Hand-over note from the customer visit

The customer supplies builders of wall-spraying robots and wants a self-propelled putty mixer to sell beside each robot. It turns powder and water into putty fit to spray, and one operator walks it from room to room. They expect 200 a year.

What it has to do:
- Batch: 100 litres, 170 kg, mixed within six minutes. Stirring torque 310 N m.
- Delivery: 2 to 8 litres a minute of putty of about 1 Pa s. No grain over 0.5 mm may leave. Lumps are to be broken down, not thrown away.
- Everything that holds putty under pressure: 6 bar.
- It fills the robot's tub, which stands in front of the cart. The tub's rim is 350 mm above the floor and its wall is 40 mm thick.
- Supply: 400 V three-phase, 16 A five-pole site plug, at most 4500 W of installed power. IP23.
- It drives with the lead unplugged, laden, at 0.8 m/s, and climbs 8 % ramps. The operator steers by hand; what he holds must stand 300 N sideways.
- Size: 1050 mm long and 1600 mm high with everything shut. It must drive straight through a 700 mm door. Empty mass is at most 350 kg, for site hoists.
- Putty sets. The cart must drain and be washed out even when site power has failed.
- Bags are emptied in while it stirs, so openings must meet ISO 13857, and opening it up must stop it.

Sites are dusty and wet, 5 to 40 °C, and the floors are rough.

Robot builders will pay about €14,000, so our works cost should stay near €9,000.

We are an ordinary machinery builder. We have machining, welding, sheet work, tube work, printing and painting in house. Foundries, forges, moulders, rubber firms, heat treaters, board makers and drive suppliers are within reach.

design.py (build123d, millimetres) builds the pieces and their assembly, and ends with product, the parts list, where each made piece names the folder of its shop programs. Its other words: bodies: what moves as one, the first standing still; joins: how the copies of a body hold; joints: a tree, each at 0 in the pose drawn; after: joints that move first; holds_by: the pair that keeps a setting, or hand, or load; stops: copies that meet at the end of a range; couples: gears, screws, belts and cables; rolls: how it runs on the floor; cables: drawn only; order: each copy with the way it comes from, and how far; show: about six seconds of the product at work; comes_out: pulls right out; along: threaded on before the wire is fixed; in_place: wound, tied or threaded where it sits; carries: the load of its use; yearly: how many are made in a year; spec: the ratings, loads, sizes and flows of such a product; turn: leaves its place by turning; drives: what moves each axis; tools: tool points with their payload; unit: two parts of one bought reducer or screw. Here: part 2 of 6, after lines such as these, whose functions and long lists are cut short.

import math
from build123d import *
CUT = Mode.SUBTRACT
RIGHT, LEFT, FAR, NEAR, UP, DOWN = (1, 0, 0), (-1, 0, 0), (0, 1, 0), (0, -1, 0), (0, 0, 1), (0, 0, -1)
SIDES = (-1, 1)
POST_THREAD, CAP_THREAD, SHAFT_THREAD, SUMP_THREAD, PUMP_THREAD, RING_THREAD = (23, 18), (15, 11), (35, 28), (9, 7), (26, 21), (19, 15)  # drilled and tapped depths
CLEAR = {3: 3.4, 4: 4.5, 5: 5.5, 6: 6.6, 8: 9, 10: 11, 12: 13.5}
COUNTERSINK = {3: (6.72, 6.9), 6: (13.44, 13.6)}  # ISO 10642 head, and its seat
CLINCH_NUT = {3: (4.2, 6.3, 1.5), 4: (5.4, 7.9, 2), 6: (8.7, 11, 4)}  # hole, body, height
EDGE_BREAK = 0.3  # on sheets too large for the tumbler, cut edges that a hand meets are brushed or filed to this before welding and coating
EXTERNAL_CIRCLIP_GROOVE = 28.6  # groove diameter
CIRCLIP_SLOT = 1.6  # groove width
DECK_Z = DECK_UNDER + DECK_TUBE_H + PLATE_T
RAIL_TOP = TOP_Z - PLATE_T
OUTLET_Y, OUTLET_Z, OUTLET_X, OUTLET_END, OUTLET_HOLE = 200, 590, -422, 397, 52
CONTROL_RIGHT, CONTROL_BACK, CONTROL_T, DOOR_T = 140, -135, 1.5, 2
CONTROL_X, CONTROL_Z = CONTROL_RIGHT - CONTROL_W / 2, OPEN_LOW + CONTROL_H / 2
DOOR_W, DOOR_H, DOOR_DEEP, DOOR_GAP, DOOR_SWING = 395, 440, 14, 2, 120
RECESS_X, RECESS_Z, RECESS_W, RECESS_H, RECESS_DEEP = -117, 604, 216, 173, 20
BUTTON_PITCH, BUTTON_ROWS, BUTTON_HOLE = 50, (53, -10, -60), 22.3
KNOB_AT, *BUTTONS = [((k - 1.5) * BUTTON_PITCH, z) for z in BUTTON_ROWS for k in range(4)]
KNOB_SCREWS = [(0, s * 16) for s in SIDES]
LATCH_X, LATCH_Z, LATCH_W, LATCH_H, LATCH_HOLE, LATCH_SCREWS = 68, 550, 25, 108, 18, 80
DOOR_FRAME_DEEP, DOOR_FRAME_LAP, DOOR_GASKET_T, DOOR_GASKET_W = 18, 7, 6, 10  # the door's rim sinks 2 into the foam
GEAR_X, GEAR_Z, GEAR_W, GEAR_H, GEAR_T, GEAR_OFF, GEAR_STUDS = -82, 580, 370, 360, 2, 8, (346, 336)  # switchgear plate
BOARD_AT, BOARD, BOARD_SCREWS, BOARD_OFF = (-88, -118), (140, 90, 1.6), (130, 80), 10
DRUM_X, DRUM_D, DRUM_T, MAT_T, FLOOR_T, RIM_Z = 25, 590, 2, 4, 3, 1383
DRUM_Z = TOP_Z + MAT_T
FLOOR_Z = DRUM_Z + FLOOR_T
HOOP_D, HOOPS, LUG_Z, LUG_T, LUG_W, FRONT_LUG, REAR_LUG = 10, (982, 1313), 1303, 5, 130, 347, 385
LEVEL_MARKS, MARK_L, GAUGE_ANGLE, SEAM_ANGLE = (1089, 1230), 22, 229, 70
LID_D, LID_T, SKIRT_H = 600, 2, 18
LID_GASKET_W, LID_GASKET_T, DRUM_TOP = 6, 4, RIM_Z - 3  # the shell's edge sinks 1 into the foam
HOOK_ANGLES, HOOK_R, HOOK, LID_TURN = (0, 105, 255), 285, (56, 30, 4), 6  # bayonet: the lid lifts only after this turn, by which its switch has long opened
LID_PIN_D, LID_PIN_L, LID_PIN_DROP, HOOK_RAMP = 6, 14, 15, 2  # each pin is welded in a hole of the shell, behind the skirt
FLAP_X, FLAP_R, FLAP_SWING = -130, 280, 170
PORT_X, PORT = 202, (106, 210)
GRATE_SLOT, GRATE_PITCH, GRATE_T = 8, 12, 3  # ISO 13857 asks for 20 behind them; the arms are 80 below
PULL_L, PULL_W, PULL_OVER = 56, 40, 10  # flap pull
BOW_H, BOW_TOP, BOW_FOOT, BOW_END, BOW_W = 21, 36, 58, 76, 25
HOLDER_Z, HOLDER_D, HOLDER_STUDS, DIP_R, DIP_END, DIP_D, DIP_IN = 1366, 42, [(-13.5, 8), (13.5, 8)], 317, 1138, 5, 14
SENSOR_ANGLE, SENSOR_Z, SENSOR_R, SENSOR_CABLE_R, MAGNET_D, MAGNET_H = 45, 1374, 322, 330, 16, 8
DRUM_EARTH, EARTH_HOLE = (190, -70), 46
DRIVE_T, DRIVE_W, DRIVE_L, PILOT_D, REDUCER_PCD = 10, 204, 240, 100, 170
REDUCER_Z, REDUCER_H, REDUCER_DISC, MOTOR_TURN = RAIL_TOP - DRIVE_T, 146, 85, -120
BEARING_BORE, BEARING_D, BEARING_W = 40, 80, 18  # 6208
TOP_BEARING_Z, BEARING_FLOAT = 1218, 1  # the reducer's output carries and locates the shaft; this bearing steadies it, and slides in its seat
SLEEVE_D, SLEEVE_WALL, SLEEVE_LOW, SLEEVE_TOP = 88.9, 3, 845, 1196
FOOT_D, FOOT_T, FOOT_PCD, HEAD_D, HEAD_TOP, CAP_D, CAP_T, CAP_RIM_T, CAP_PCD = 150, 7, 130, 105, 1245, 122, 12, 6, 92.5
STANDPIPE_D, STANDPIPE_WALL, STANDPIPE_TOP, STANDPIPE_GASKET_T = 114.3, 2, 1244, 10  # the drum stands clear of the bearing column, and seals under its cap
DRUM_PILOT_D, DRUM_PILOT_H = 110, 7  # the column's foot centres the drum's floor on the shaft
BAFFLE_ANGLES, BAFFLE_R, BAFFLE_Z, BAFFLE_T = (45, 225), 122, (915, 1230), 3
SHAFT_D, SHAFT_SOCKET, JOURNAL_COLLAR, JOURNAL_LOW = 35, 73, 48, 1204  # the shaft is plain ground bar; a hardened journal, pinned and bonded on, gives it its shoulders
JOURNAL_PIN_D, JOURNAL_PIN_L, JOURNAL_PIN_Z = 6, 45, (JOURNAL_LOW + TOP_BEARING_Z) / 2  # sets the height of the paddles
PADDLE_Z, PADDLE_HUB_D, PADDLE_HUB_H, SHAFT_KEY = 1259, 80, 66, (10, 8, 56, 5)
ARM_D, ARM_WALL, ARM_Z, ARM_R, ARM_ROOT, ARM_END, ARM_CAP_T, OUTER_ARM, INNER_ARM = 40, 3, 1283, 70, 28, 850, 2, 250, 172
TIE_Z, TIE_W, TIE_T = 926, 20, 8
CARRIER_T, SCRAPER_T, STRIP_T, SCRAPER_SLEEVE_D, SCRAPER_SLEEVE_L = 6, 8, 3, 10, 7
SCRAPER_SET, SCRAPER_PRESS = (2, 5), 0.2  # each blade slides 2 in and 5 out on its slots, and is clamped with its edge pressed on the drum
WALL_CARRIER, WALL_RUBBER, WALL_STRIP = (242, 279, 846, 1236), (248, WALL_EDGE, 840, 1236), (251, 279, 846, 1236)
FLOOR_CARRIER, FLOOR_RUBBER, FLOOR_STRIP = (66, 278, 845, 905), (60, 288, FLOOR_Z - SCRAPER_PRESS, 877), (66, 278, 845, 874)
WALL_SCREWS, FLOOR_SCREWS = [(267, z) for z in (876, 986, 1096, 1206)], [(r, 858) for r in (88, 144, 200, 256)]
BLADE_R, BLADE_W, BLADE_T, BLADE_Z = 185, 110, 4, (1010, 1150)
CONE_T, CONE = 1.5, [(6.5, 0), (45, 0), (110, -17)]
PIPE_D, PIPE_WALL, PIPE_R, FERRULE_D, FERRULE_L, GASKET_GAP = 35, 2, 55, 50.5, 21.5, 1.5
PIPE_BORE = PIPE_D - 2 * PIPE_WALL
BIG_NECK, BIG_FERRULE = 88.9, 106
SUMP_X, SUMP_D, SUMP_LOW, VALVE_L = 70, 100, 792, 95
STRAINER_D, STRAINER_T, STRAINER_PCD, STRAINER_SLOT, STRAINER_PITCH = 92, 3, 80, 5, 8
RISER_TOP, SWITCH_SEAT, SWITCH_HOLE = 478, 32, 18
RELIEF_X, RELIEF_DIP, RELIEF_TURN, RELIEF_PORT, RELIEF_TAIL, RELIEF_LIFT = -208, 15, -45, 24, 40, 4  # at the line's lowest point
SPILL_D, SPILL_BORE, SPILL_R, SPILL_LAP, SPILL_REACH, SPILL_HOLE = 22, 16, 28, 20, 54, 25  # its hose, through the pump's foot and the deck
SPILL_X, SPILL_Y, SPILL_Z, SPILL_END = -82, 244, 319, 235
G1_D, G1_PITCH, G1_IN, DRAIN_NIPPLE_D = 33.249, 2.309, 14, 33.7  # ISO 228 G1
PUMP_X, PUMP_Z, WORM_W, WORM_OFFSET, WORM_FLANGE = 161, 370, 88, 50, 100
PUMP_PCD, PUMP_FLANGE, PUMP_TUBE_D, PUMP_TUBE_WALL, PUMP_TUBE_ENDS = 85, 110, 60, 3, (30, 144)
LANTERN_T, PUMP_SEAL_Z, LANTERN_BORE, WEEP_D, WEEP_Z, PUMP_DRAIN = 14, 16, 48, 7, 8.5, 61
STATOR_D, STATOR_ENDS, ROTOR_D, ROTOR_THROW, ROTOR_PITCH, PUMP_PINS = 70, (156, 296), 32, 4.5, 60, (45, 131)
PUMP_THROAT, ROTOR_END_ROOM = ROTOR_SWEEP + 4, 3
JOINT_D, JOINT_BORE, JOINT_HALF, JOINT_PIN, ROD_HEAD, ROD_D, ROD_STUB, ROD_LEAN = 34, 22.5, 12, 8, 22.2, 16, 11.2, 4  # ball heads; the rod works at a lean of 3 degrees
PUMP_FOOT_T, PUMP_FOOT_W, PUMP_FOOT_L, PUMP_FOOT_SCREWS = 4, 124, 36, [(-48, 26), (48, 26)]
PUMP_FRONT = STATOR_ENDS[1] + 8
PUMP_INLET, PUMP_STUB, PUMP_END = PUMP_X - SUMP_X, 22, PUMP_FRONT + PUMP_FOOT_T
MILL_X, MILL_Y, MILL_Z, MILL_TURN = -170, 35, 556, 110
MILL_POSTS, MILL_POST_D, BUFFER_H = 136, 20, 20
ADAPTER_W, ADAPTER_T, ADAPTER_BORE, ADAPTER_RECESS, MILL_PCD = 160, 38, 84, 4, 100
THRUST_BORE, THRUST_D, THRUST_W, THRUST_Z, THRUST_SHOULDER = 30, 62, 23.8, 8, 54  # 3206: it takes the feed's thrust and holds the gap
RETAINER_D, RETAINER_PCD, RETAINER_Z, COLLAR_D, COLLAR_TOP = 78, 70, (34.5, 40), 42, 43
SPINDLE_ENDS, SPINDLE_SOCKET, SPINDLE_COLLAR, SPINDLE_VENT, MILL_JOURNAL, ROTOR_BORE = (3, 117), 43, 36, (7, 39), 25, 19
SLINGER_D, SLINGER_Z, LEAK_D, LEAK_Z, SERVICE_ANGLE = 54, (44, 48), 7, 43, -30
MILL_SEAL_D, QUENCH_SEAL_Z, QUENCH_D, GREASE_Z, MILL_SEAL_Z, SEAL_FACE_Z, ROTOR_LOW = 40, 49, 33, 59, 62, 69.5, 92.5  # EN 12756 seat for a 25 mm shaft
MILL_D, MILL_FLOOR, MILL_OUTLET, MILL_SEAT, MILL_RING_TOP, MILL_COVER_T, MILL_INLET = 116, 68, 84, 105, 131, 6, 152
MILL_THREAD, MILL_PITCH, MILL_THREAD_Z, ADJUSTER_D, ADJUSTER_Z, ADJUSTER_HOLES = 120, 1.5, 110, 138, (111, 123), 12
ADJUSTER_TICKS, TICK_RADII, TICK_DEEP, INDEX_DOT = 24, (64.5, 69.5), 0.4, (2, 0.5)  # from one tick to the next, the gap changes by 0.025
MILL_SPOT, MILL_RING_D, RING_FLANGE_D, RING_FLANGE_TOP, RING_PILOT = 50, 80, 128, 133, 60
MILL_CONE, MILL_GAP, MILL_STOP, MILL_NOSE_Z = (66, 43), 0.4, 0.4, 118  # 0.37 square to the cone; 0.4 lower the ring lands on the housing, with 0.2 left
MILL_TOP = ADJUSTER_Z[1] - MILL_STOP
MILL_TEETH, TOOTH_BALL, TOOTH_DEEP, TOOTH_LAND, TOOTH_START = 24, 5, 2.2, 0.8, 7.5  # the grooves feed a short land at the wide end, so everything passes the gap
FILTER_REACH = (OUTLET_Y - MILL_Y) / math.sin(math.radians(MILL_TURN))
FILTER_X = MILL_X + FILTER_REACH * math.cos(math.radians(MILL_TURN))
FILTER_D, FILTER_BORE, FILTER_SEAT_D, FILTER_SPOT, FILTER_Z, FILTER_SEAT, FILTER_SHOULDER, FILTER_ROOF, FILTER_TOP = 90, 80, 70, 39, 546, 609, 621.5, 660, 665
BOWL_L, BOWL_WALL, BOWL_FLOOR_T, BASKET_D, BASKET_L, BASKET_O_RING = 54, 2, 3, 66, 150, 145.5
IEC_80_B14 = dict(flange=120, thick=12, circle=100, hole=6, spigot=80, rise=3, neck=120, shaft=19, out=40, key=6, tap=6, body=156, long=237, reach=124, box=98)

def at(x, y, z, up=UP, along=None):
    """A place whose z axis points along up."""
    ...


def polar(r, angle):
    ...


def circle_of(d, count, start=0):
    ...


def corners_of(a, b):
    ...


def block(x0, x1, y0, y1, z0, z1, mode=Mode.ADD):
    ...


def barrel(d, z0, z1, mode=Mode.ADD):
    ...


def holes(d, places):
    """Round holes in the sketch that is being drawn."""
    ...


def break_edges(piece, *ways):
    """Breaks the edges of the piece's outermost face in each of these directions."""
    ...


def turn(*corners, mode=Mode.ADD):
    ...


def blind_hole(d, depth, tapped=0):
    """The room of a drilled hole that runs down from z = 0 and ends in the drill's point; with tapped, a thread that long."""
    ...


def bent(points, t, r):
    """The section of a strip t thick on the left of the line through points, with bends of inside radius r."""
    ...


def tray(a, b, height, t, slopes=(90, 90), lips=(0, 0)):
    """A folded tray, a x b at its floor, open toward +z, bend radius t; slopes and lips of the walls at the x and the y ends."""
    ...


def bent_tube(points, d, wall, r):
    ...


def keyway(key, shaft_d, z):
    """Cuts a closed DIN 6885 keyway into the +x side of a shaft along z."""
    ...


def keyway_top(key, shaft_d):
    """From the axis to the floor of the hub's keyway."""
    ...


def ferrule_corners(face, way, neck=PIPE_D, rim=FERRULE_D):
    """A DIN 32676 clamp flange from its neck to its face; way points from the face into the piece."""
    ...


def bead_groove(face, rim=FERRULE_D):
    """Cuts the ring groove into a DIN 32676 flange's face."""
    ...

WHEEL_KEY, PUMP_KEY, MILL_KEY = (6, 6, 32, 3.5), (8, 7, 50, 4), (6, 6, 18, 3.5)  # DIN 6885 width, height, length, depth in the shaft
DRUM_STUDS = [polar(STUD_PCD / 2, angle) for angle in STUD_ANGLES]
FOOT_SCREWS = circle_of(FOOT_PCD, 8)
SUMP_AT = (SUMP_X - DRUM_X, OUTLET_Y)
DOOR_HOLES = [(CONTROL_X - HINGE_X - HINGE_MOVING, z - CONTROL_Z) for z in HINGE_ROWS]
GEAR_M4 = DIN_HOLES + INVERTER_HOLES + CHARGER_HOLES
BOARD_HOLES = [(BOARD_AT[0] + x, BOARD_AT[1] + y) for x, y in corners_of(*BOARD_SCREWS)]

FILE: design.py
def make_door_gasket():
    with BuildPart() as gasket:
        with BuildSketch():
            Rectangle(DOOR_W - DOOR_T + DOOR_GASKET_W, DOOR_H - DOOR_T + DOOR_GASKET_W)
            Rectangle(DOOR_W - DOOR_T - DOOR_GASKET_W, DOOR_H - DOOR_T - DOOR_GASKET_W, mode=CUT)
        extrude(amount=DOOR_GASKET_T)
    return gasket.part


def make_door(brushed=True):
    latch_x, latch_y = CONTROL_X - LATCH_X, LATCH_Z - CONTROL_Z
    with BuildPart() as door:
        add(tray(DOOR_W, DOOR_H, DOOR_DEEP, DOOR_T))
        with BuildSketch():
            with Locations((CONTROL_X - RECESS_X, RECESS_Z - CONTROL_Z)):
                RectangleRounded(RECESS_W, RECESS_H, 1)
            with Locations((latch_x, latch_y)):
                Circle(LATCH_HOLE / 2)
                with GridLocations(0, LATCH_SCREWS, 1, 2):
                    Circle(CLEAR[4] / 2)
            with Locations(*DOOR_HOLES):
                Circle(CLINCH_NUT[4][0] / 2)
        extrude(amount=DOOR_T, mode=CUT)
        if brushed:
            chamfer(door.faces().sort_by(Axis.Z)[0].inner_wires().sort_by(SortBy.LENGTH)[-1].edges(), EDGE_BREAK)  # round the recess
    return door.part


def make_button_plate():
    with BuildPart() as plate:
        add(tray(RECESS_W + 2 * DOOR_T, RECESS_H + 2 * DOOR_T, RECESS_DEEP, DOOR_T))
        with Locations(*BUTTONS):
            barrel(BUTTON_HOLE, 0, DOOR_T, CUT)
        with Locations(KNOB_AT):
            barrel(7.3, 0, DOOR_T, CUT)
            with Locations(*KNOB_SCREWS):
                barrel(CLEAR[3], 0, DOOR_T, CUT)
    return plate.part


def make_gear_plate():
    with BuildPart() as plate:
        with BuildSketch():
            RectangleRounded(GEAR_W, GEAR_H, 5)
            holes(CLEAR[6] + 0.4, corners_of(*GEAR_STUDS))
            holes(CLINCH_NUT[4][0], GEAR_M4)
            holes(CLINCH_NUT[3][0], BOARD_HOLES)
        extrude(amount=-GEAR_T)
    return plate.part


def make_control_board():
    with BuildPart() as board:
        with BuildSketch():
            Rectangle(*BOARD[:2])
            holes(3.2, corners_of(*BOARD_SCREWS))
        extrude(amount=BOARD[2])
    return board.part


# Drum and lid

DRUM = at(DRUM_X, 0, 0)
HOOP_R = (DRUM_D + HOOP_D) / 2 + 0.1
GAUGE = DRUM * Rot(0, 0, GAUGE_ANGLE)
HOLDER = GAUGE * at(LID_D / 2, 0, HOLDER_Z, RIGHT, FAR)
SENSOR = DRUM * Rot(0, 0, SENSOR_ANGLE)
SENSOR_DROP = 32
HOOKS = [DRUM * Rot(0, 0, angle) for angle in HOOK_ANGLES]
LID_PIN_ANGLES, LID_PIN_Z, LID_PIN_HOLE = [angle + LID_TURN / 2 for angle in HOOK_ANGLES], RIM_Z - LID_PIN_DROP, LID_PIN_D + 0.1


def make_drum_mat():
    with BuildPart() as mat:
        with BuildSketch():
            Circle(DRUM_D / 2 + 4)
            holes(REDUCER_PCD + 34, [(0, 0)])
            holes(SUMP_D + 3, [SUMP_AT])
            holes(12, DRUM_STUDS)
            holes(EARTH_HOLE, [DRUM_EARTH])
        extrude(amount=MAT_T)
    return mat.part


def make_drum_shell():
    with BuildPart() as shell:
        barrel(DRUM_D, 0, DRUM_TOP - DRUM_Z)
        Hole(DRUM_D / 2 - DRUM_T)
        with Locations(*[Rot(0, 0, GAUGE_ANGLE) * Pos(DRUM_D / 2, 0, z - DRUM_Z) for z in LEVEL_MARKS]):
            Box(0.6, MARK_L, 0.5, mode=CUT)  # engraved level marks, 65 and 100 litres
        with Locations(*[Rot(0, 0, angle) * at(DRUM_D / 2, 0, LID_PIN_Z - DRUM_Z, RIGHT) for angle in LID_PIN_ANGLES]):
            Cylinder(LID_PIN_HOLE / 2, 3 * DRUM_T, mode=CUT)
    return shell.part


def make_drum_floor():
    with BuildPart() as floor:
        with BuildSketch():
            Circle(DRUM_D / 2 - DRUM_T - 0.2)
            holes(STANDPIPE_D - 2 * STANDPIPE_WALL, [(0, 0)])
            holes(SUMP_D + 0.3, [SUMP_AT])
        extrude(amount=FLOOR_T)
    return floor.part


def make_standpipe():
    with BuildPart() as pipe:
        barrel(STANDPIPE_D, 0, STANDPIPE_TOP - FLOOR_Z)
        Hole(STANDPIPE_D / 2 - STANDPIPE_WALL)
    return pipe.part


def make_baffle():
    with BuildPart() as baffle:  # keeps the batch from turning with the arms
        with BuildSketch() as outline:
            Rectangle(BAFFLE_R - STANDPIPE_D / 2, BAFFLE_Z[1] - BAFFLE_Z[0], align=Align.MIN)
            fillet(outline.vertices().group_by(Axis.X)[-1], 15)
        extrude(amount=BAFFLE_T / 2, both=True)
    return baffle.part


def make_hoop():
    with BuildPart() as hoop:
        Torus(HOOP_R, HOOP_D / 2)
    return hoop.part


def drum_lug(reach):
    with BuildPart() as lug:
        with BuildSketch() as outline:
            Rectangle(reach, LUG_W, align=(Align.MIN, Align.CENTER))
            fillet(outline.vertices().group_by(Axis.X)[-1], 15)
            Circle(DRUM_D / 2 + 0.1, mode=CUT)
            with Locations((reach - 26, 0)):
                SlotOverall(96, 26, rotation=90, mode=CUT)  # hand hole
        extrude(amount=LUG_T)
    return lug.part


def make_front_lug():
    return drum_lug(FRONT_LUG)


def make_rear_lug():
    return drum_lug(REAR_LUG)


def make_sensor_bracket():
    with BuildPart() as bracket:
        extrude(Plane.XZ * bent([(DRUM_D / 2 + LID_T, -SENSOR_DROP - 18), (DRUM_D / 2 + LID_T, -SENSOR_DROP), (SENSOR_R + 2, -SENSOR_DROP), (SENSOR_R + 2, 12)], LID_T, LID_T), amount=13, both=True)
        with Locations(at(SENSOR_R, 0, 0, RIGHT)):
            barrel(12.3, 0, 2, CUT)
    return bracket.part


def make_lid_hook():
    long, high, thick = HOOK
    end = (HOOK_R + thick) * math.tan(math.radians(LID_TURN / 2)) + LID_PIN_D / 2 + 0.05
    roof, seat, mouth = 1.5 + LID_PIN_D / 2 - LID_PIN_DROP, -LID_PIN_DROP - LID_PIN_D / 2, LID_PIN_D + 2 - end
    with BuildPart() as hook:  # its ramp draws the lid into the gasket
        with BuildSketch() as outline:
            Rectangle(long, high, align=(Align.CENTER, Align.MAX))
            Polygon((end, roof), (-end, roof), (-end, seat - 4), (-end - 3, -high), (mouth + 4, -high), (mouth, seat - HOOK_RAMP), (5, seat), (end, seat), align=None, mode=CUT)
            fillet(outline.vertices().filter_by(lambda v: v.Y < -1 and abs(v.X - 5) > 1 and abs(v.Y - seat + 4) > 0.1), 2)
        extrude(amount=thick)
    return hook.part


def segment(radius, chord_x, corner):
    """The part of a disc that lies in front of chord_x."""
    with BuildSketch() as shape:
        Circle(radius)
        with Locations((chord_x, 0)):
            Rectangle(3 * radius, 3 * radius, align=(Align.MIN, Align.CENTER), mode=CUT)
        fillet(shape.vertices().group_by(Axis.X)[-1], corner)
    return shape.sketch


def make_lid():
    with BuildPart() as lid:
        with BuildSketch():
            Circle(LID_D / 2)
            add(segment(FLAP_R, FLAP_X + 1.5, 12), mode=CUT)
            with Locations((PORT_X, 0)):
                RectangleRounded(*PORT, 20, mode=CUT)
        extrude(amount=LID_T)
        break_edges(lid, UP)
    return lid.part


def make_lid_skirt():
    with BuildPart() as skirt:
        barrel(LID_D, -SKIRT_H, 0)
        Hole(LID_D / 2 - LID_T)
        break_edges(skirt, DOWN)
    return skirt.part


def make_lid_gasket():
    return washer(DRUM_D - DRUM_T - LID_GASKET_W, DRUM_D - DRUM_T + LID_GASKET_W, LID_GASKET_T)


def make_flap():
    with BuildPart() as flap:
        with BuildSketch():
            add(segment(FLAP_R - 1.5, FLAP_X - 1.5, 11))
        extrude(amount=LID_T)
        break_edges(flap, UP, DOWN)
    return flap.part


def make_flap_pull():
    with BuildPart() as pull:
        with BuildSketch():
            RectangleRounded(PULL_L, PULL_W, 10)
        extrude(amount=LID_T)
    return pull.part


def make_front_grate():
    with BuildPart() as grate:
        with BuildSketch():
            add(segment(FLAP_R + 10, FLAP_X + 14, 12))
            for k in range(-17, 18):
                y = k * GRATE_PITCH
                front, rear = -math.sqrt((FLAP_R - 10) ** 2 - (abs(y) + GRATE_SLOT / 2) ** 2), FLAP_X - 10
                with Locations(((front + rear) / 2, y)):
                    SlotOverall(rear - front, GRATE_SLOT, mode=CUT)
        extrude(amount=-GRATE_T)
    return grate.part


def make_rear_grate():
    with BuildPart() as grate:
        with BuildSketch():
            with Locations((PORT_X, 0)):
                RectangleRounded(PORT[0] + 16, PORT[1] + 16, 24)
                with GridLocations(0, GRATE_PITCH, 1, 16):
                    SlotOverall(PORT[0] - 10, GRATE_SLOT, mode=CUT)
        extrude(amount=-GRATE_T)
    return grate.part


def make_lid_bow():
    half = [(BOW_TOP, BOW_H - LID_T), (BOW_FOOT, 0), (BOW_END, 0)]
    with BuildPart() as bow:
        extrude(Plane.XZ * bent([(-x, z) for x, z in half[::-1]] + half, LID_T, 4), amount=BOW_W / 2, both=True)
    return bow.part


def make_rod_holder():
    reach = DIP_R - LID_D / 2
    with BuildPart() as holder:
        barrel(HOLDER_D, -1, 4)
        block(-11, 11, -8, 0, 4, reach + 5.5)
        with Locations(at(0, 0, -LID_D / 2, FAR)):
            Cylinder(LID_D / 2, 2 * HOLDER_D, mode=CUT)
        with Locations(at(0, -4, reach, FAR)):
            Cylinder(7.9, 8, mode=CUT)
        with Locations(*HOLDER_STUDS):
            barrel(5.5, -1, 4, CUT)
    return holder.part


DIP_TIP, GRIP_THREAD, ROD_THREAD = -38, (21, 17), 16  # M5


def make_rod_grip():
    with BuildPart() as grip:
        turn((0, 15), (20, 15, 4), (20, 0, 0.5), (15, 0), (15, -20), (9, DIP_TIP), (0, DIP_TIP))
        with Locations(at(0, 0, DIP_TIP, DOWN)):
            add(blind_hole(DIP_D, *GRIP_THREAD), mode=CUT)
    return grip.part


DIP_L = HOLDER_Z + DIP_TIP + DIP_IN - DIP_END


def make_dip_rod():
    with BuildPart() as rod:
        turn((0, 0), (DIP_D, 0, 0.5), (DIP_D, DIP_L, 0.5), (0, DIP_L))
    return rod.part


# Agitator, all; heights are those in the product

SLEEVE_SPIGOT = SLEEVE_D - 2 * SLEEVE_WALL - 0.3
SHAFT_LOW, SHAFT_TOP = REDUCER_Z - SHAFT_SOCKET, PADDLE_Z + PADDLE_HUB_H - 1
SHAFT_KEYS = (SHAFT_LOW + SHAFT_SOCKET / 2, PADDLE_Z + PADDLE_HUB_H / 2)
CAP_SCREWS, CAP_O_RING = circle_of(CAP_PCD, 4, 45), HEAD_TOP - 4
CAP_RIM = HEAD_TOP + CAP_T - CAP_RIM_T


def o_ring_groove(spigot, z):
    """The groove of a 75 x 3 O-ring in a spigot that enters an 80 mm bore."""
    return [(spigot, z - 2), (75.2, z - 2), (75.2, z + 2), (spigot, z + 2)]


def make_sleeve_foot():
    low, top = REDUCER_Z + 5, RAIL_TOP + FOOT_T
    with BuildPart() as foot:
        turn((70, low, 0.5), (PILOT_D - 0.1, low, 1), (PILOT_D - 0.1, RAIL_TOP), (FOOT_D, RAIL_TOP, 0.5), (FOOT_D, top, 0.5), (DRUM_PILOT_D, top), (DRUM_PILOT_D, top + DRUM_PILOT_H, 2.5),
             (SLEEVE_D + 8, top + DRUM_PILOT_H), (SLEEVE_D, top + DRUM_PILOT_H + 4), (SLEEVE_D, SLEEVE_LOW), (SLEEVE_SPIGOT, SLEEVE_LOW), (SLEEVE_SPIGOT, SLEEVE_LOW + 6, 1), (70, SLEEVE_LOW + 6, 0.5))
        with Locations(*[(x, y, top) for x, y in FOOT_SCREWS]):
            CounterSinkHole(CLEAR[6] / 2, COUNTERSINK[6][1] / 2, FOOT_T, 90)
    return foot.part


def make_sleeve():
    with BuildPart() as sleeve:
        barrel(SLEEVE_D, 0, SLEEVE_TOP - SLEEVE_LOW)
        Hole(SLEEVE_D / 2 - SLEEVE_WALL)
    return sleeve.part


def make_sleeve_head():
    with BuildPart() as head:
        turn((70, SLEEVE_TOP - 6, 0.5), (SLEEVE_SPIGOT, SLEEVE_TOP - 6, 1), (SLEEVE_SPIGOT, SLEEVE_TOP), (HEAD_D, SLEEVE_TOP, 3), (HEAD_D, HEAD_TOP, 0.5), (BEARING_D, HEAD_TOP, 1), (BEARING_D, TOP_BEARING_Z - BEARING_FLOAT), (70, TOP_BEARING_Z - BEARING_FLOAT))
        with Locations(*[(x, y, HEAD_TOP) for x, y in CAP_SCREWS]):
            add(blind_hole(5, *CAP_THREAD), mode=CUT)
    return head.part


def make_seal_cap():
    low, top = TOP_BEARING_Z + BEARING_W + BEARING_FLOAT, HEAD_TOP + CAP_T
    with BuildPart() as cap:
        turn((68, low), (BEARING_D - 0.1, low, 0.5), *o_ring_groove(BEARING_D - 0.1, CAP_O_RING), (BEARING_D - 0.1, HEAD_TOP), (HEAD_D, HEAD_TOP, 0.5), (HEAD_D, CAP_RIM), (CAP_D, CAP_RIM, 0.5), (CAP_D, top, 1),
             (62, top, 0.7), (62, top - 7.5), (50, top - 7.5), (50, HEAD_TOP), (68, HEAD_TOP))  # seat of a 40 x 62 x 7 seal
        with Locations(*CAP_SCREWS):
            barrel(CLEAR[5], HEAD_TOP, top, CUT)
    return cap.part


def make_standpipe_gasket():
    return washer(HEAD_D, CAP_D, STANDPIPE_GASKET_T)


SHAFT_SEAT, SHAFT_END = BEARING_BORE + 0.02, SHAFT_D - 0.04
JOURNAL_PIN, JOURNAL_PIN_HOLES = at(0, 0, JOURNAL_PIN_Z, FAR), (JOURNAL_PIN_D - 0.02, JOURNAL_PIN_D + 0.1)  # in the shaft and in the journal


def make_agitator_shaft():
    with BuildPart() as shaft:
        turn((0, SHAFT_LOW), (SHAFT_END, SHAFT_LOW, 0.5), (SHAFT_END, SHAFT_TOP, 0.5), (0, SHAFT_TOP))
        for z in SHAFT_KEYS:
            keyway(SHAFT_KEY, SHAFT_D, z)
        with Locations(JOURNAL_PIN):
            Cylinder(JOURNAL_PIN_HOLES[0] / 2, JOURNAL_COLLAR, mode=CUT)
        with Locations((0, 0, SHAFT_TOP)):
            add(blind_hole(12, *SHAFT_THREAD), mode=CUT)
    return shaft.part


def make_shaft_journal():
    with BuildPart() as journal:  # carries the bearing, the seal's lip and the paddle hub
        turn((SHAFT_D, JOURNAL_LOW, 0.5), (JOURNAL_COLLAR, JOURNAL_LOW, 0.5), (JOURNAL_COLLAR, TOP_BEARING_Z, 0.5), (SHAFT_SEAT, TOP_BEARING_Z), (SHAFT_SEAT, PADDLE_Z, 0.5), (SHAFT_D, PADDLE_Z))
        with Locations(JOURNAL_PIN):
            Cylinder(JOURNAL_PIN_HOLES[1] / 2, JOURNAL_COLLAR + 2, mode=CUT)
    return journal.part


ARM_ANGLES, ARM_VENT = (90, 180, 270, 0), 3


def make_paddle_hub():
    with BuildPart() as hub:
        turn((SHAFT_D, 0, 0.5), (PADDLE_HUB_D, 0, 1), (PADDLE_HUB_D, PADDLE_HUB_H, 1), (SHAFT_D, PADDLE_HUB_H, 0.5))
        block(0, keyway_top(SHAFT_KEY, SHAFT_D), -SHAFT_KEY[0] / 2, SHAFT_KEY[0] / 2, 0, PADDLE_HUB_H, CUT)
        with Locations(*[Rot(0, 0, a) * at(0, 0, ARM_Z - PADDLE_Z, RIGHT) for a in ARM_ANGLES]):
            barrel(ARM_D + 0.2, ARM_ROOT, PADDLE_HUB_D, CUT)
            barrel(ARM_VENT, 0, ARM_ROOT, CUT)  # vents the arm while it is welded
    return hub.part


def arm_path(reach):
    return [(ARM_ROOT, 0, 0), (reach, 0, 0), (reach, 0, ARM_END - ARM_Z)]


def make_outer_arm():
    return bent_tube(arm_path(OUTER_ARM), ARM_D, ARM_WALL, ARM_R)


def make_inner_arm():
    return bent_tube(arm_path(INNER_ARM), ARM_D, ARM_WALL, ARM_R)


def make_arm_cap():
    with BuildPart() as cap:
        barrel(ARM_D - 2, -ARM_CAP_T, 0)
    return cap.part


def make_arm_tie():
    span = math.hypot(OUTER_ARM, INNER_ARM)
    with BuildPart() as tie:  # four of them close the arms to a cage
        with BuildSketch() as outline:
            Rectangle(span, TIE_W, align=(Align.MIN, Align.CENTER))
            holes(ARM_D + 0.2, [(0, 0), (span, 0)])
            fillet(outline.vertices(), 1)
        extrude(amount=TIE_T)
    return tie.part


def scraper_plate(edges, t, hole, screws, toward=None):
    """A plate of a scraper between two radii and two heights; a blade that is set toward an angle has slots in place of holes."""
    r0, r1, z0, z1 = edges
    with BuildPart() as plate:
        with BuildSketch():
            with Locations(((r0 + r1) / 2, (z0 + z1) / 2 - FLOOR_Z)):
                RectangleRounded(r1 - r0, z1 - z0, 3)
            with Locations(*[(r, z - FLOOR_Z) for r, z in screws]):
                if toward is None:
                    Circle(hole / 2, mode=CUT)
                else:
                    with Locations(polar((SCRAPER_SET[0] - SCRAPER_SET[1]) / 2, toward)):
                        SlotCenterToCenter(sum(SCRAPER_SET), hole, rotation=toward, mode=CUT)
        extrude(amount=t)
    return plate.part


def make_wall_carrier():
    return scraper_plate(WALL_CARRIER, CARRIER_T, 6, WALL_SCREWS)


def make_wall_scraper():
    return scraper_plate(WALL_RUBBER, SCRAPER_T, SCRAPER_SLEEVE_D, WALL_SCREWS, toward=0)


def make_wall_strip():
    return scraper_plate(WALL_STRIP, STRIP_T, CLEAR[6], WALL_SCREWS)


def make_floor_carrier():
    return scraper_plate(FLOOR_CARRIER, CARRIER_T, 6, FLOOR_SCREWS)


def make_floor_scraper():
    return scraper_plate(FLOOR_RUBBER, SCRAPER_T, SCRAPER_SLEEVE_D, FLOOR_SCREWS, toward=-90)


def make_floor_strip():
    return scraper_plate(FLOOR_STRIP, STRIP_T, CLEAR[6], FLOOR_SCREWS)


def make_mixing_blade():
    with BuildPart() as blade:
        extrude(Plane.YZ * bent([(-40, 0), (0, 0), polar(50, 40)], BLADE_T, 6), amount=BLADE_W / 2, both=True)
    return blade.part


def make_water_cone():
    with BuildPart() as cone:  # spreads the water and keeps falling powder off the shaft seal
        revolve(Plane.XZ * bent(CONE, CONE_T, 8), axis=Axis.Z)
    return cone.part



STRAINER_SCREWS = circle_of(STRAINER_PCD, 3, 90)
MILL = at(MILL_X, MILL_Y, MILL_Z)
MILL_HEAD = MILL * Rot(0, 0, MILL_TURN)
MILL_MOTOR_SCREWS = circle_of(IEC_80_B14["circle"], 4, 45)
MOTOR_SCREWS_IN_HEAD = circle_of(IEC_80_B14["circle"], 4, 45 - MILL_TURN)  # they pass through housing and adapter, so that the motor goes on after the head is built
MILL_SCREWS, RING_SCREWS = circle_of(MILL_PCD, 4, 45), circle_of(MILL_PCD, 4, 10)
MILL_POST_L = MILL_Z - DECK_Z - BUFFER_H


def make_sump():
    high, seat = FLOOR_Z - SUMP_LOW, FLOOR_Z - SUMP_LOW - STRAINER_T
    with BuildPart() as sump:
        turn((PIPE_BORE, 0), (PIPE_D, 0), (PIPE_D, 6), (SUMP_D, high - 14), (SUMP_D, high), (STRAINER_D + 0.4, high), (STRAINER_D + 0.4, seat), (68, seat), (68, seat - 10), (PIPE_BORE, 9))
        with Locations(*[(x, y, seat) for x, y in STRAINER_SCREWS]):
            add(blind_hole(3, *SUMP_THREAD), mode=CUT)
    return sump.part


def make_strainer():
    with BuildPart() as strainer:
        with BuildSketch():
            Circle(STRAINER_D / 2)
            for k in range(-3, 4):
                with Locations((0, k * STRAINER_PITCH)):
                    SlotOverall(2 * round(math.sqrt(33**2 - (abs(k) * STRAINER_PITCH + 1) ** 2)), STRAINER_SLOT, mode=CUT)
        extrude(amount=-STRAINER_T)
        with Locations(*STRAINER_SCREWS):
            CounterSinkHole(CLEAR[3] / 2, COUNTERSINK[3][1] / 2, counter_sink_angle=90)
    return strainer.part


def make_mill_post():
    with BuildPart() as post:
        barrel(MILL_POST_D, 0, MILL_POST_L)
        with Locations(at(0, 0, MILL_POST_L), at(0, 0, 0, DOWN)):
            add(blind_hole(8, *POST_THREAD), mode=CUT)
    return post.part


COUNTERBORE, POST_SINK = {6: 11, 8: 14}, 10.5
ADAPTER_THREADS, RETAINER_SCREWS = circle_of(MILL_PCD, 4, 45 + MILL_TURN), circle_of(RETAINER_PCD, 4)
HOUSING_SINK, MOTOR_SINK, NIPPLE_THREAD, THRUST_TOP = 9, 13, 8, THRUST_Z + THRUST_W
SPINDLE_SEAT, SPINDLE_END, MILL_KEY_Z = THRUST_BORE + 0.01, ROTOR_BORE - 0.02, (ROTOR_LOW + SPINDLE_ENDS[1]) / 2
GREASE_PORT, LEAK_PORT = (Rot(0, 0, SERVICE_ANGLE) * at(MILL_D / 2, 0, z, RIGHT) for z in (GREASE_Z, LEAK_Z))
INDEX = Rot(0, 0, SERVICE_ANGLE) * at(RING_FLANGE_D / 2, 0, ADJUSTER_Z[1] + 2.5, RIGHT)

def make_mill_adapter():
    floor = ADAPTER_T - ADAPTER_RECESS
    with BuildPart() as adapter:
        with BuildSketch():
            Rectangle(ADAPTER_W, ADAPTER_W)
            holes(THRUST_SHOULDER, [(0, 0)])
        extrude(amount=ADAPTER_T)
        turn((0, THRUST_Z), (THRUST_D, THRUST_Z), (THRUST_D, floor, 0.5), (ADAPTER_BORE, floor), (ADAPTER_BORE, ADAPTER_T - 0.5), (ADAPTER_BORE + 1, ADAPTER_T), (0, ADAPTER_T), mode=CUT)  # seats of the bearing and the housing
        barrel(IEC_80_B14["spigot"], 0, ADAPTER_RECESS, CUT)  # IEC 80 B14
        with Locations(*MILL_MOTOR_SCREWS):
            Hole(CLEAR[6] / 2)
        with Locations(*[(x, y, ADAPTER_T) for x, y in corners_of(MILL_POSTS, MILL_POSTS)]):
            CounterBoreHole(CLEAR[8] / 2, COUNTERBORE[8] / 2, POST_SINK)
        for d, places, z, depths in ((6, ADAPTER_THREADS, ADAPTER_T, POST_THREAD), (4, RETAINER_SCREWS, floor, CAP_THREAD)):
            with Locations(*[(x, y, z) for x, y in places]):
                add(blind_hole(d, *depths), mode=CUT)
    return adapter.part


def make_mill_spindle():
    bore, (low, top), (vent, vent_z) = IEC_80_B14["shaft"], SPINDLE_ENDS, SPINDLE_VENT
    groove = [(SPINDLE_SEAT, THRUST_Z - CIRCLIP_SLOT), (EXTERNAL_CIRCLIP_GROOVE, THRUST_Z - CIRCLIP_SLOT), (EXTERNAL_CIRCLIP_GROOVE, THRUST_Z), (SPINDLE_SEAT, THRUST_Z)]
    with BuildPart() as spindle:  # slides on the motor's greased shaft, which gives it torque and takes no thrust
        turn((0, SPINDLE_SOCKET), (bore, SPINDLE_SOCKET), (bore, low, 0.5), (SPINDLE_SEAT, low, 0.5), *groove, (SPINDLE_SEAT, THRUST_TOP), (SPINDLE_COLLAR, THRUST_TOP),
             (SPINDLE_COLLAR, SLINGER_Z[0]), (SPINDLE_SEAT, SLINGER_Z[0]), (SPINDLE_SEAT, SLINGER_Z[1], 0.5), (MILL_JOURNAL, SLINGER_Z[1]), (MILL_JOURNAL, ROTOR_LOW - 2), (MILL_JOURNAL - 1.4, ROTOR_LOW),
             (SPINDLE_END, ROTOR_LOW), (SPINDLE_END, top, 0.5), (0, top))
        block(0, keyway_top(MILL_KEY, bore), -MILL_KEY[0] / 2, MILL_KEY[0] / 2, low, vent_z, CUT)
        with Locations(at(0, 0, vent_z, RIGHT)):
            barrel(vent, bore / 4, SPINDLE_COLLAR, CUT)  # the keyway runs out in it, and it vents the socket
        keyway(MILL_KEY, ROTOR_BORE, MILL_KEY_Z)
        with Locations((0, 0, top)):
            add(blind_hole(6, *POST_THREAD), mode=CUT)
    return spindle.part


def make_bearing_retainer():
    (low, top), bore = RETAINER_Z, SPINDLE_COLLAR + 1
    with BuildPart() as retainer:  # clamps the bearing's outer ring; its top is the gutter under the slinger
        turn((THRUST_SHOULDER, THRUST_TOP), (THRUST_D - 0.1, THRUST_TOP, 0.5), (THRUST_D - 0.1, low), (RETAINER_D, low), (RETAINER_D, top), (COLLAR_D, top), (COLLAR_D, COLLAR_TOP), (bore, COLLAR_TOP), (bore, low), (THRUST_SHOULDER, low))
        with Locations(*RETAINER_SCREWS):
            barrel(CLEAR[4], low, top, CUT)
    return retainer.part


def make_mill_slinger():
    (low, top), bore = SLINGER_Z, SPINDLE_SEAT - 0.05
    with BuildPart() as slinger:
        turn((bore, low), (SLINGER_D, low), (SLINGER_D, low + 1.5), (COLLAR_D, top), (bore, top))
    return slinger.part


def pipe_port(spot_r, reach):
    """Cuts a side port along z, and the socket of its pipe from spot_r outward."""
    barrel(PIPE_BORE, 0, reach, CUT)
    barrel(PIPE_D + 0.1, spot_r, reach, CUT)


def make_mill_housing():
    low, room, spigot = RETAINER_Z[0], RETAINER_D + 1, ADAPTER_BORE - 0.03
    with BuildPart() as housing:  # from below: leak room, lip seal, grease, the face seal's seat, and the chamber, which drains to its outlet
        turn((room, low), (spigot, low, 0.5), (spigot, ADAPTER_T), (MILL_D, ADAPTER_T, 0.5), (MILL_D, MILL_THREAD_Z - 2), (MILL_THREAD, MILL_THREAD_Z), (MILL_THREAD, MILL_TOP, 1),
             (MILL_RING_D, MILL_TOP, 1), (MILL_RING_D, MILL_FLOOR), (MILL_SEAL_D, MILL_FLOOR, 0.7), (MILL_SEAL_D, MILL_SEAL_Z), (QUENCH_D, MILL_SEAL_Z), (QUENCH_D, QUENCH_SEAL_Z + 7),
             (MILL_SEAL_D, QUENCH_SEAL_Z + 7), (MILL_SEAL_D, QUENCH_SEAL_Z, 0.7), (room, QUENCH_SEAL_Z))
        for places, sink in ((MILL_SCREWS, HOUSING_SINK), (MOTOR_SCREWS_IN_HEAD, MOTOR_SINK)):
            with Locations(*[(x, y, MILL_TOP) for x, y in places]):
                CounterBoreHole(CLEAR[6] / 2, COUNTERBORE[6] / 2, sink)
        with Locations(*[(x, y, MILL_TOP) for x, y in RING_SCREWS]):
            add(blind_hole(6, *RING_THREAD), mode=CUT)
        with Locations(at(0, 0, MILL_OUTLET, RIGHT)):
            pipe_port(MILL_SPOT, MILL_D)
        with Locations(GREASE_PORT):
            add(blind_hole(6, (MILL_D - QUENCH_D) / 2 + 1, NIPPLE_THREAD), mode=CUT)
        with Locations(LEAK_PORT):
            add(blind_hole(LEAK_D, (MILL_D - room) / 2 + 1), mode=CUT)  # lets out what passes the seals, above the bearing
    return housing.part


SPANNER_HOLE = (6, 4)


def make_mill_adjuster():
    low, top = ADJUSTER_Z
    with BuildPart() as adjuster:  # the ring lies on it; turned with the cover's screws slack, it sets the gap, and they lock it
        turn((MILL_THREAD, low), (ADJUSTER_D, low, 0.5), (ADJUSTER_D, top, 0.5), (MILL_THREAD, top))
        with Locations(*[Rot(0, 0, 360 * (k + 0.5) / ADJUSTER_HOLES) * at(ADJUSTER_D / 2, 0, (low + top) / 2, RIGHT) for k in range(ADJUSTER_HOLES)]):
            add(blind_hole(*SPANNER_HOLE), mode=CUT)
        with Locations(*[Rot(0, 0, 360 * k / ADJUSTER_TICKS) * Location((sum(TICK_RADII) / 2, 0, top), (45, 0, 0)) for k in range(ADJUSTER_TICKS)]):
            Box(TICK_RADII[1] - TICK_RADII[0], *[TICK_DEEP * math.sqrt(2)] * 2, mode=CUT)  # counted at the ring's dot, from where the ring leaves its stop
    return adjuster.part


def tooth_path(gap, way):
    """The centre of the ball cutter along one groove of the rotor (1) or the ring (-1), as (r, z) from the wide end; it enters the ring along the axis."""
    wide, narrow = Vector(MILL_CONE[0] / 2 + gap, MILL_SEAT), Vector(MILL_CONE[1] / 2 + gap, MILL_RING_TOP)
    along, r = (narrow - wide).normalized(), TOOTH_BALL / 2
    out, land = Vector(along.Y, -along.X) * way * (r - TOOTH_DEEP), wide + along * TOOTH_LAND
    start = land + out + along * (math.sqrt(r**2 - out.length**2) if way > 0 else -(r + out.X) / along.X)
    entry = [] if way > 0 else [Vector(start.X, MILL_SEAT - r)]
    return [(p.X, p.Y) for p in (*entry, start, narrow + out + along * 4)]


def grooves(cutter):
    with PolarLocations(0, MILL_TEETH, TOOTH_START):
        add(cutter, mode=CUT)


def make_mill_rotor():
    a, b = (Vector(r, 0, z) for r, z in tooth_path(0, 1))
    with BuildPart() as cutter:
        with BuildSketch(Plane.XZ):
            with Locations((0, (b - a).length / 2)):
                SlotCenterToCenter((b - a).length, TOOTH_BALL, rotation=90)
            split(bisect_by=Plane.YZ)
        revolve(axis=Axis.Z)
    with BuildPart() as rotor:
        turn((ROTOR_BORE, ROTOR_LOW, 0.5), (42, ROTOR_LOW, 0.5), (42, MILL_SEAT - 4), (MILL_CONE[0], MILL_SEAT - 4), (MILL_CONE[0], MILL_SEAT), (MILL_CONE[1], MILL_RING_TOP),
             (26, MILL_RING_TOP, 0.5), (26, MILL_NOSE_Z), (ROTOR_BORE, MILL_NOSE_Z))
        block(0, keyway_top(MILL_KEY, ROTOR_BORE), -MILL_KEY[0] / 2, MILL_KEY[0] / 2, ROTOR_LOW, MILL_NOSE_Z, CUT)
        grooves(at(*a, b - a, (b - a).cross(Vector(NEAR))) * cutter.part)
    return rotor.part


RING_O_RING = MILL_SEAT + 7


def make_mill_ring():
    (wide, narrow), spigot, seat = (d + 2 * MILL_GAP for d in MILL_CONE), MILL_RING_D - 0.04, ADJUSTER_Z[1]
    with BuildPart() as ring:
        turn((wide, MILL_SEAT), (spigot, MILL_SEAT, 0.7), *o_ring_groove(spigot, RING_O_RING), (spigot, seat), (RING_FLANGE_D, seat, 0.5), (RING_FLANGE_D, RING_FLANGE_TOP, 0.5),
             (RING_PILOT, RING_FLANGE_TOP), (RING_PILOT, MILL_RING_TOP), (narrow, MILL_RING_TOP))
        grooves(bent_tube([(r, 0, z) for r, z in tooth_path(MILL_GAP, -1)], TOOTH_BALL, 0, TOOTH_BALL / 2 + 0.2))
        with Locations(INDEX):
            add(blind_hole(*INDEX_DOT), mode=CUT)
        with Locations(*RING_SCREWS):
            barrel(CLEAR[6], seat, RING_FLANGE_TOP, CUT)
    return ring.part


NOSE_O_RING, NOSE_GROOVE, NOSE_SEAT, NOSE_TOP, BONDED_SEAL_T = MILL_RING_TOP - 6, 2.7, MILL_RING_TOP - 1, MILL_RING_TOP + 8, 1


def make_mill_nose():
    low, high = (NOSE_O_RING + s * NOSE_GROOVE / 2 for s in SIDES)
    with BuildPart() as nose:  # a 22 x 2 O-ring and a bonded seal under the screw keep the putty from the keyway
        turn((CLEAR[6], MILL_NOSE_Z), (25.9, MILL_NOSE_Z, 1), (25.9, low), (22.8, low), (22.8, high), (25.9, high), (25.9, MILL_RING_TOP + 0.3), (34, MILL_RING_TOP + 0.3), (34, MILL_RING_TOP + 1.5),
             (16, NOSE_TOP), (12, NOSE_TOP), (12, NOSE_SEAT), (CLEAR[6], NOSE_SEAT))
    return nose.part


COVER_GROOVE, COVER_GROOVE_DEEP = (73.2, 81.2), 2.3  # of a 75 x 3 O-ring


def make_mill_cover():
    pilot, low, top = RING_PILOT - 0.1, MILL_RING_TOP + 0.2, RING_FLANGE_TOP + MILL_COVER_T
    with BuildPart() as cover:
        turn((52, low), (pilot, low, 0.5), (pilot, RING_FLANGE_TOP), (RING_FLANGE_D, RING_FLANGE_TOP, 0.5), (RING_FLANGE_D, top, 1), (54, top), (PIPE_D, MILL_INLET - 3), (PIPE_D, MILL_INLET),
             (PIPE_BORE, MILL_INLET), (PIPE_BORE, MILL_RING_TOP + 14))
        with BuildSketch(Plane.XY.offset(RING_FLANGE_TOP)):
            Circle(COVER_GROOVE[1] / 2)
            Circle(COVER_GROOVE[0] / 2, mode=CUT)
        extrude(amount=COVER_GROOVE_DEEP, mode=CUT)
        with Locations(*RING_SCREWS):
            barrel(CLEAR[6], RING_FLANGE_TOP, top, CUT)
    return cover.part


CLAMP_L = 2 * FERRULE_L + GASKET_GAP
SPOUT_END = FILTER_REACH - FILTER_SPOT - CLAMP_L
RISER_X, SWITCH_Y = MILL_X - 2 * PIPE_R, (MILL_Y + OUTLET_Y) / 2
TRANSFER_PATH = [(PUMP_X - PUMP_END - CLAMP_L, OUTLET_Y, PUMP_Z), (RISER_X, OUTLET_Y, PUMP_Z), (RISER_X, MILL_Y, PUMP_Z), (RISER_X, MILL_Y, RISER_TOP)]
SWITCH = at(RISER_X, SWITCH_Y, PUMP_Z)
RELIEF_SOCKET = Location((RELIEF_X, OUTLET_Y, PUMP_Z), (-RELIEF_DIP, 0, 0)) * at(0, 0, 0, FAR, DOWN)
RELIEF = RELIEF_SOCKET * Location((0, 0, SWITCH_SEAT), (0, 0, RELIEF_TURN))
OUTLET_START = FILTER_X - FILTER_SPOT - CLAMP_L
OUTLET_PATH = [(0, 0, 0), (OUTLET_X - OUTLET_START, 0, 0), (OUTLET_X - OUTLET_START, 0, OUTLET_END - OUTLET_Z)]
TIE_RODS = circle_of(PUMP_PCD, 4, 45)
PUMP_SPIGOT = PUMP_TUBE_D - 2 * PUMP_TUBE_WALL - 0.3
PUMP_KEY_Z, PUMP_JOURNAL, PIN_HOLE, ROD_EYE = -42, 30, JOINT_PIN - 0.02, JOINT_PIN + 0.1


def make_transfer_pipe():
    with BuildPart() as pipe:
        add(bent_tube(TRANSFER_PATH, PIPE_D, PIPE_WALL, PIPE_R))
        with Locations(SWITCH, RELIEF_SOCKET):
            barrel(SWITCH_HOLE, 0, PIPE_D, CUT)
    return pipe.part


def make_mill_spout():
    with BuildPart() as spout:
        barrel(PIPE_D, MILL_SPOT, SPOUT_END)
        barrel(PIPE_BORE, MILL_SPOT, SPOUT_END, CUT)
    return spout.part


def make_outlet_pipe():
    return bent_tube(OUTLET_PATH, PIPE_D, PIPE_WALL, PIPE_R)


def make_pump_lantern():
    end, mouth, room = PUMP_TUBE_ENDS[0], PUMP_SEAL_Z + 8, PUMP_SEAL_Z - 3
    with BuildPart() as lantern:  # the putty presses the 30 x 47 x 7 seal on its shoulder
        turn((60, 0, 0.5), (PUMP_FLANGE, 0, 0.5), (PUMP_FLANGE, LANTERN_T, 0.5), (66, LANTERN_T), (66, end, 0.5), (PUMP_SPIGOT, end), (PUMP_SPIGOT, end + 3, 0.5), (LANTERN_BORE, end + 3),
             (LANTERN_BORE, mouth + 1), (47, mouth), (47, PUMP_SEAL_Z), (34, PUMP_SEAL_Z), (34, room), (54, room), (54, 4), (60, 4))
        with Locations(*TIE_RODS):
            barrel(CLEAR[8], 0, LANTERN_T, CUT)
        with Locations(at(0, 0, WEEP_Z, NEAR)):
            barrel(WEEP_D, 0, PUMP_FLANGE, CUT)  # lets out below what passes the seal
    return lantern.part


def make_pump_tube():
    with BuildPart() as tube:
        barrel(PUMP_TUBE_D, *PUMP_TUBE_ENDS)
        barrel(PUMP_TUBE_D - 2 * PUMP_TUBE_WALL, *PUMP_TUBE_ENDS, CUT)
        with Locations(at(0, 0, PUMP_INLET, FAR)):
            barrel(PIPE_D + 0.1, 0, PUMP_TUBE_D, CUT)
        with Locations(at(0, 0, PUMP_DRAIN, LEFT)):
            barrel(DRAIN_NIPPLE_D + 0.1, 0, PUMP_TUBE_D, CUT)
    return tube.part


def make_pump_collar():
    start, seat = PUMP_TUBE_ENDS[1], STATOR_ENDS[0]
    with BuildPart() as collar:
        turn((PUMP_THROAT, start), (PUMP_TUBE_D + 0.3, start), (PUMP_TUBE_D + 0.3, start - 3), (75, start - 3, 2), (75, seat + 8), (STATOR_D + 0.2, seat + 8, 0.5), (STATOR_D + 0.2, seat), (PUMP_THROAT, seat))
    return collar.part


def make_discharge_flange():
    seat = STATOR_ENDS[1]
    with BuildPart() as outlet:
        turn((STATOR_D + 0.2, seat - 8, 0.5), (PUMP_FLANGE, seat - 8, 0.5), (PUMP_FLANGE, PUMP_FRONT, 0.5), (52, PUMP_FRONT), (52, PUMP_END, 0.5), (PIPE_BORE, PUMP_END),
             (PIPE_BORE, seat + 10), (PUMP_THROAT, seat + ROTOR_END_ROOM), (PUMP_THROAT, seat), (STATOR_D + 0.2, seat))
        with Locations(*TIE_RODS):
            barrel(CLEAR[8], seat - 8, PUMP_FRONT, CUT)
    return outlet.part


def make_pump_shaft():
    pin, low = PUMP_PINS[0], 1 - WORM_W
    with BuildPart() as shaft:
        turn((0, low), (24.97, low, 1), (24.97, 3), (PUMP_JOURNAL, 3, 1), (PUMP_JOURNAL, pin - JOINT_HALF - 5), (JOINT_D, pin - JOINT_HALF - 3), (JOINT_D, pin + JOINT_HALF, 0.5),
             (JOINT_BORE, pin + JOINT_HALF, 0.5), (JOINT_BORE, pin - JOINT_HALF), (0, pin - JOINT_HALF))
        keyway(PUMP_KEY, 25, PUMP_KEY_Z)
        with Locations(at(0, 0, pin, RIGHT)):
            Cylinder(PIN_HOLE / 2, 40, mode=CUT)
        with Locations(at(0, 0, low, DOWN)):
            add(blind_hole(8, *PUMP_THREAD), mode=CUT)
    return shaft.part


def make_coupling_rod():
    a, b = PUMP_PINS
    with BuildPart() as rod:
        barrel(ROD_D, a - ROD_STUB, b + ROD_STUB)
        with Locations(*[Location((0, 0, z), (0, 0, 45)) for z in PUMP_PINS]):
            Sphere(ROD_HEAD / 2)
        with Locations(*[Location((0, 0, z), (0, 90 + s * ROD_LEAN, 0)) for z in PUMP_PINS for s in (0, *SIDES)]):
            Cylinder(ROD_EYE / 2, 40, mode=CUT)  # each eye fans out along the rod only: the rod leans on its pin, and bears on it from mouth to mouth
    return rod.part


def make_pump_foot():
    high = PUMP_Z - DECK_Z
    with BuildPart() as foot:
        extrude(Plane.YZ * bent([(0, high + 46), (0, 0), (PUMP_FOOT_L, 0)], PUMP_FOOT_T, 5), amount=PUMP_FOOT_W / 2, both=True)
        with Locations(at(0, 0, high, FAR)):
            barrel(52.4, 0, PUMP_FOOT_T, CUT)
            with Locations(*TIE_RODS):
                barrel(CLEAR[8], 0, PUMP_FOOT_T, CUT)
        with Locations(at(SPILL_Y - OUTLET_Y, 0, SPILL_Z - DECK_Z, FAR)):
            barrel(SPILL_HOLE, 0, PUMP_FOOT_T, CUT)
        with Locations(*PUMP_FOOT_SCREWS):
            barrel(CLEAR[8], 0, PUMP_FOOT_T, CUT)
    return foot.part


BOWL_Z = FILTER_Z - GASKET_GAP - FERRULE_L - BOWL_L
FILTER_PORTS = ((MILL_TURN - 180, MILL_Z + MILL_OUTLET), (180, OUTLET_Z))  # in above the basket, out beside it


def make_filter_tube():
    with BuildPart() as tube:
        barrel(BIG_NECK, 0, BOWL_L)
        Hole(BIG_NECK / 2 - BOWL_WALL)
    return tube.part


def make_filter_floor():
    with BuildPart() as floor:
        barrel(BIG_NECK, -BOWL_FLOOR_T, 0)
    return floor.part


def make_filter_head():
    with BuildPart() as head:  # the bowl drops off below with the basket and its dirt
        turn((FILTER_BORE, FILTER_Z, 0.5), *ferrule_corners(FILTER_Z, 1, FILTER_D, BIG_FERRULE)[::-1], (FILTER_D, FILTER_TOP, 2), (0, FILTER_TOP), (0, FILTER_ROOF), (BASKET_D, FILTER_ROOF),
             (BASKET_D, FILTER_SHOULDER), (FILTER_SEAT_D, FILTER_SHOULDER), (FILTER_SEAT_D, FILTER_SEAT + 2), (FILTER_SEAT_D + 2, FILTER_SEAT), (FILTER_BORE, FILTER_SEAT))
        bead_groove(FILTER_Z, BIG_FERRULE)
        with Locations(*[Rot(0, 0, angle) * at(0, 0, z, RIGHT) for angle, z in FILTER_PORTS]):
            pipe_port(FILTER_SPOT, FILTER_D)
    return head.part


# Standard parts

SOCKET_HEAD = {4: (7, 3), 5: (8.5, 4), 6: (10, 5), 8: (13, 6), 10: (16, 8)}  # ISO 4762 head and key
BUTTON_HEAD = {3: (5.7, 1.65, 2), 4: (7.6, 2.2, 2.5), 5: (9.5, 2.75, 3), 6: (10.5, 3.3, 4)}  # ISO 7380 head, height and key
LUG_REACH, EARTH_WASHER_T = 18, 1.6  # ring terminal from its stud to its wire, and the washer round the stud's flange
HEXAGON = {4: (7, 2.8, 3.2), 6: (10, 4, 5.2), 8: (13, 5.3, 6.8), 10: (16, 6.4, 8.4), 12: (18, 7.5, 10.8)}  # across flats, ISO 4017 head, ISO 4032 nut


def hexagon(flats, z0, z1, mode=Mode.ADD):
    with BuildSketch(Plane.XY.offset(z0)) as six:
        RegularPolygon(flats / 2, 6, major_radius=False)
    extrude(six.sketch, amount=z1 - z0, mode=mode)


def socket_screw(d, length):
    head, key = SOCKET_HEAD[d]
    with BuildPart() as screw:
        turn((0, -length), (d, -length, 0.5), (d, 0), (head, 0), (head, d, d / 10), (0, d))
        hexagon(key, 0.45 * d, d, CUT)
    return screw.part


def button_screw(d, length):
    head, high, key = BUTTON_HEAD[d]
    with BuildPart() as screw:
        turn((0, -length), (d, -length, 0.4), (d, 0), (head, 0), (head, 0.15 * high), (0.8 * head, 0.65 * high), (0.45 * head, high), (0, high))
        hexagon(key, 0.3 * high, high, CUT)
    return screw.part


def hex_bolt(d, length):
    with BuildPart() as bolt:
        turn((0, -length), (d, -length, 0.6), (d, 0), (0, 0))
        hexagon(HEXAGON[d][0], 0, HEXAGON[d][1])
    return bolt.part


def thin_nut(d, flats, high):
    with BuildPart() as nut:
        hexagon(flats, 0, high)
        Hole(d / 2)
    return nut.part


def hex_nut(d):
    return thin_nut(d, HEXAGON[d][0], HEXAGON[d][2])
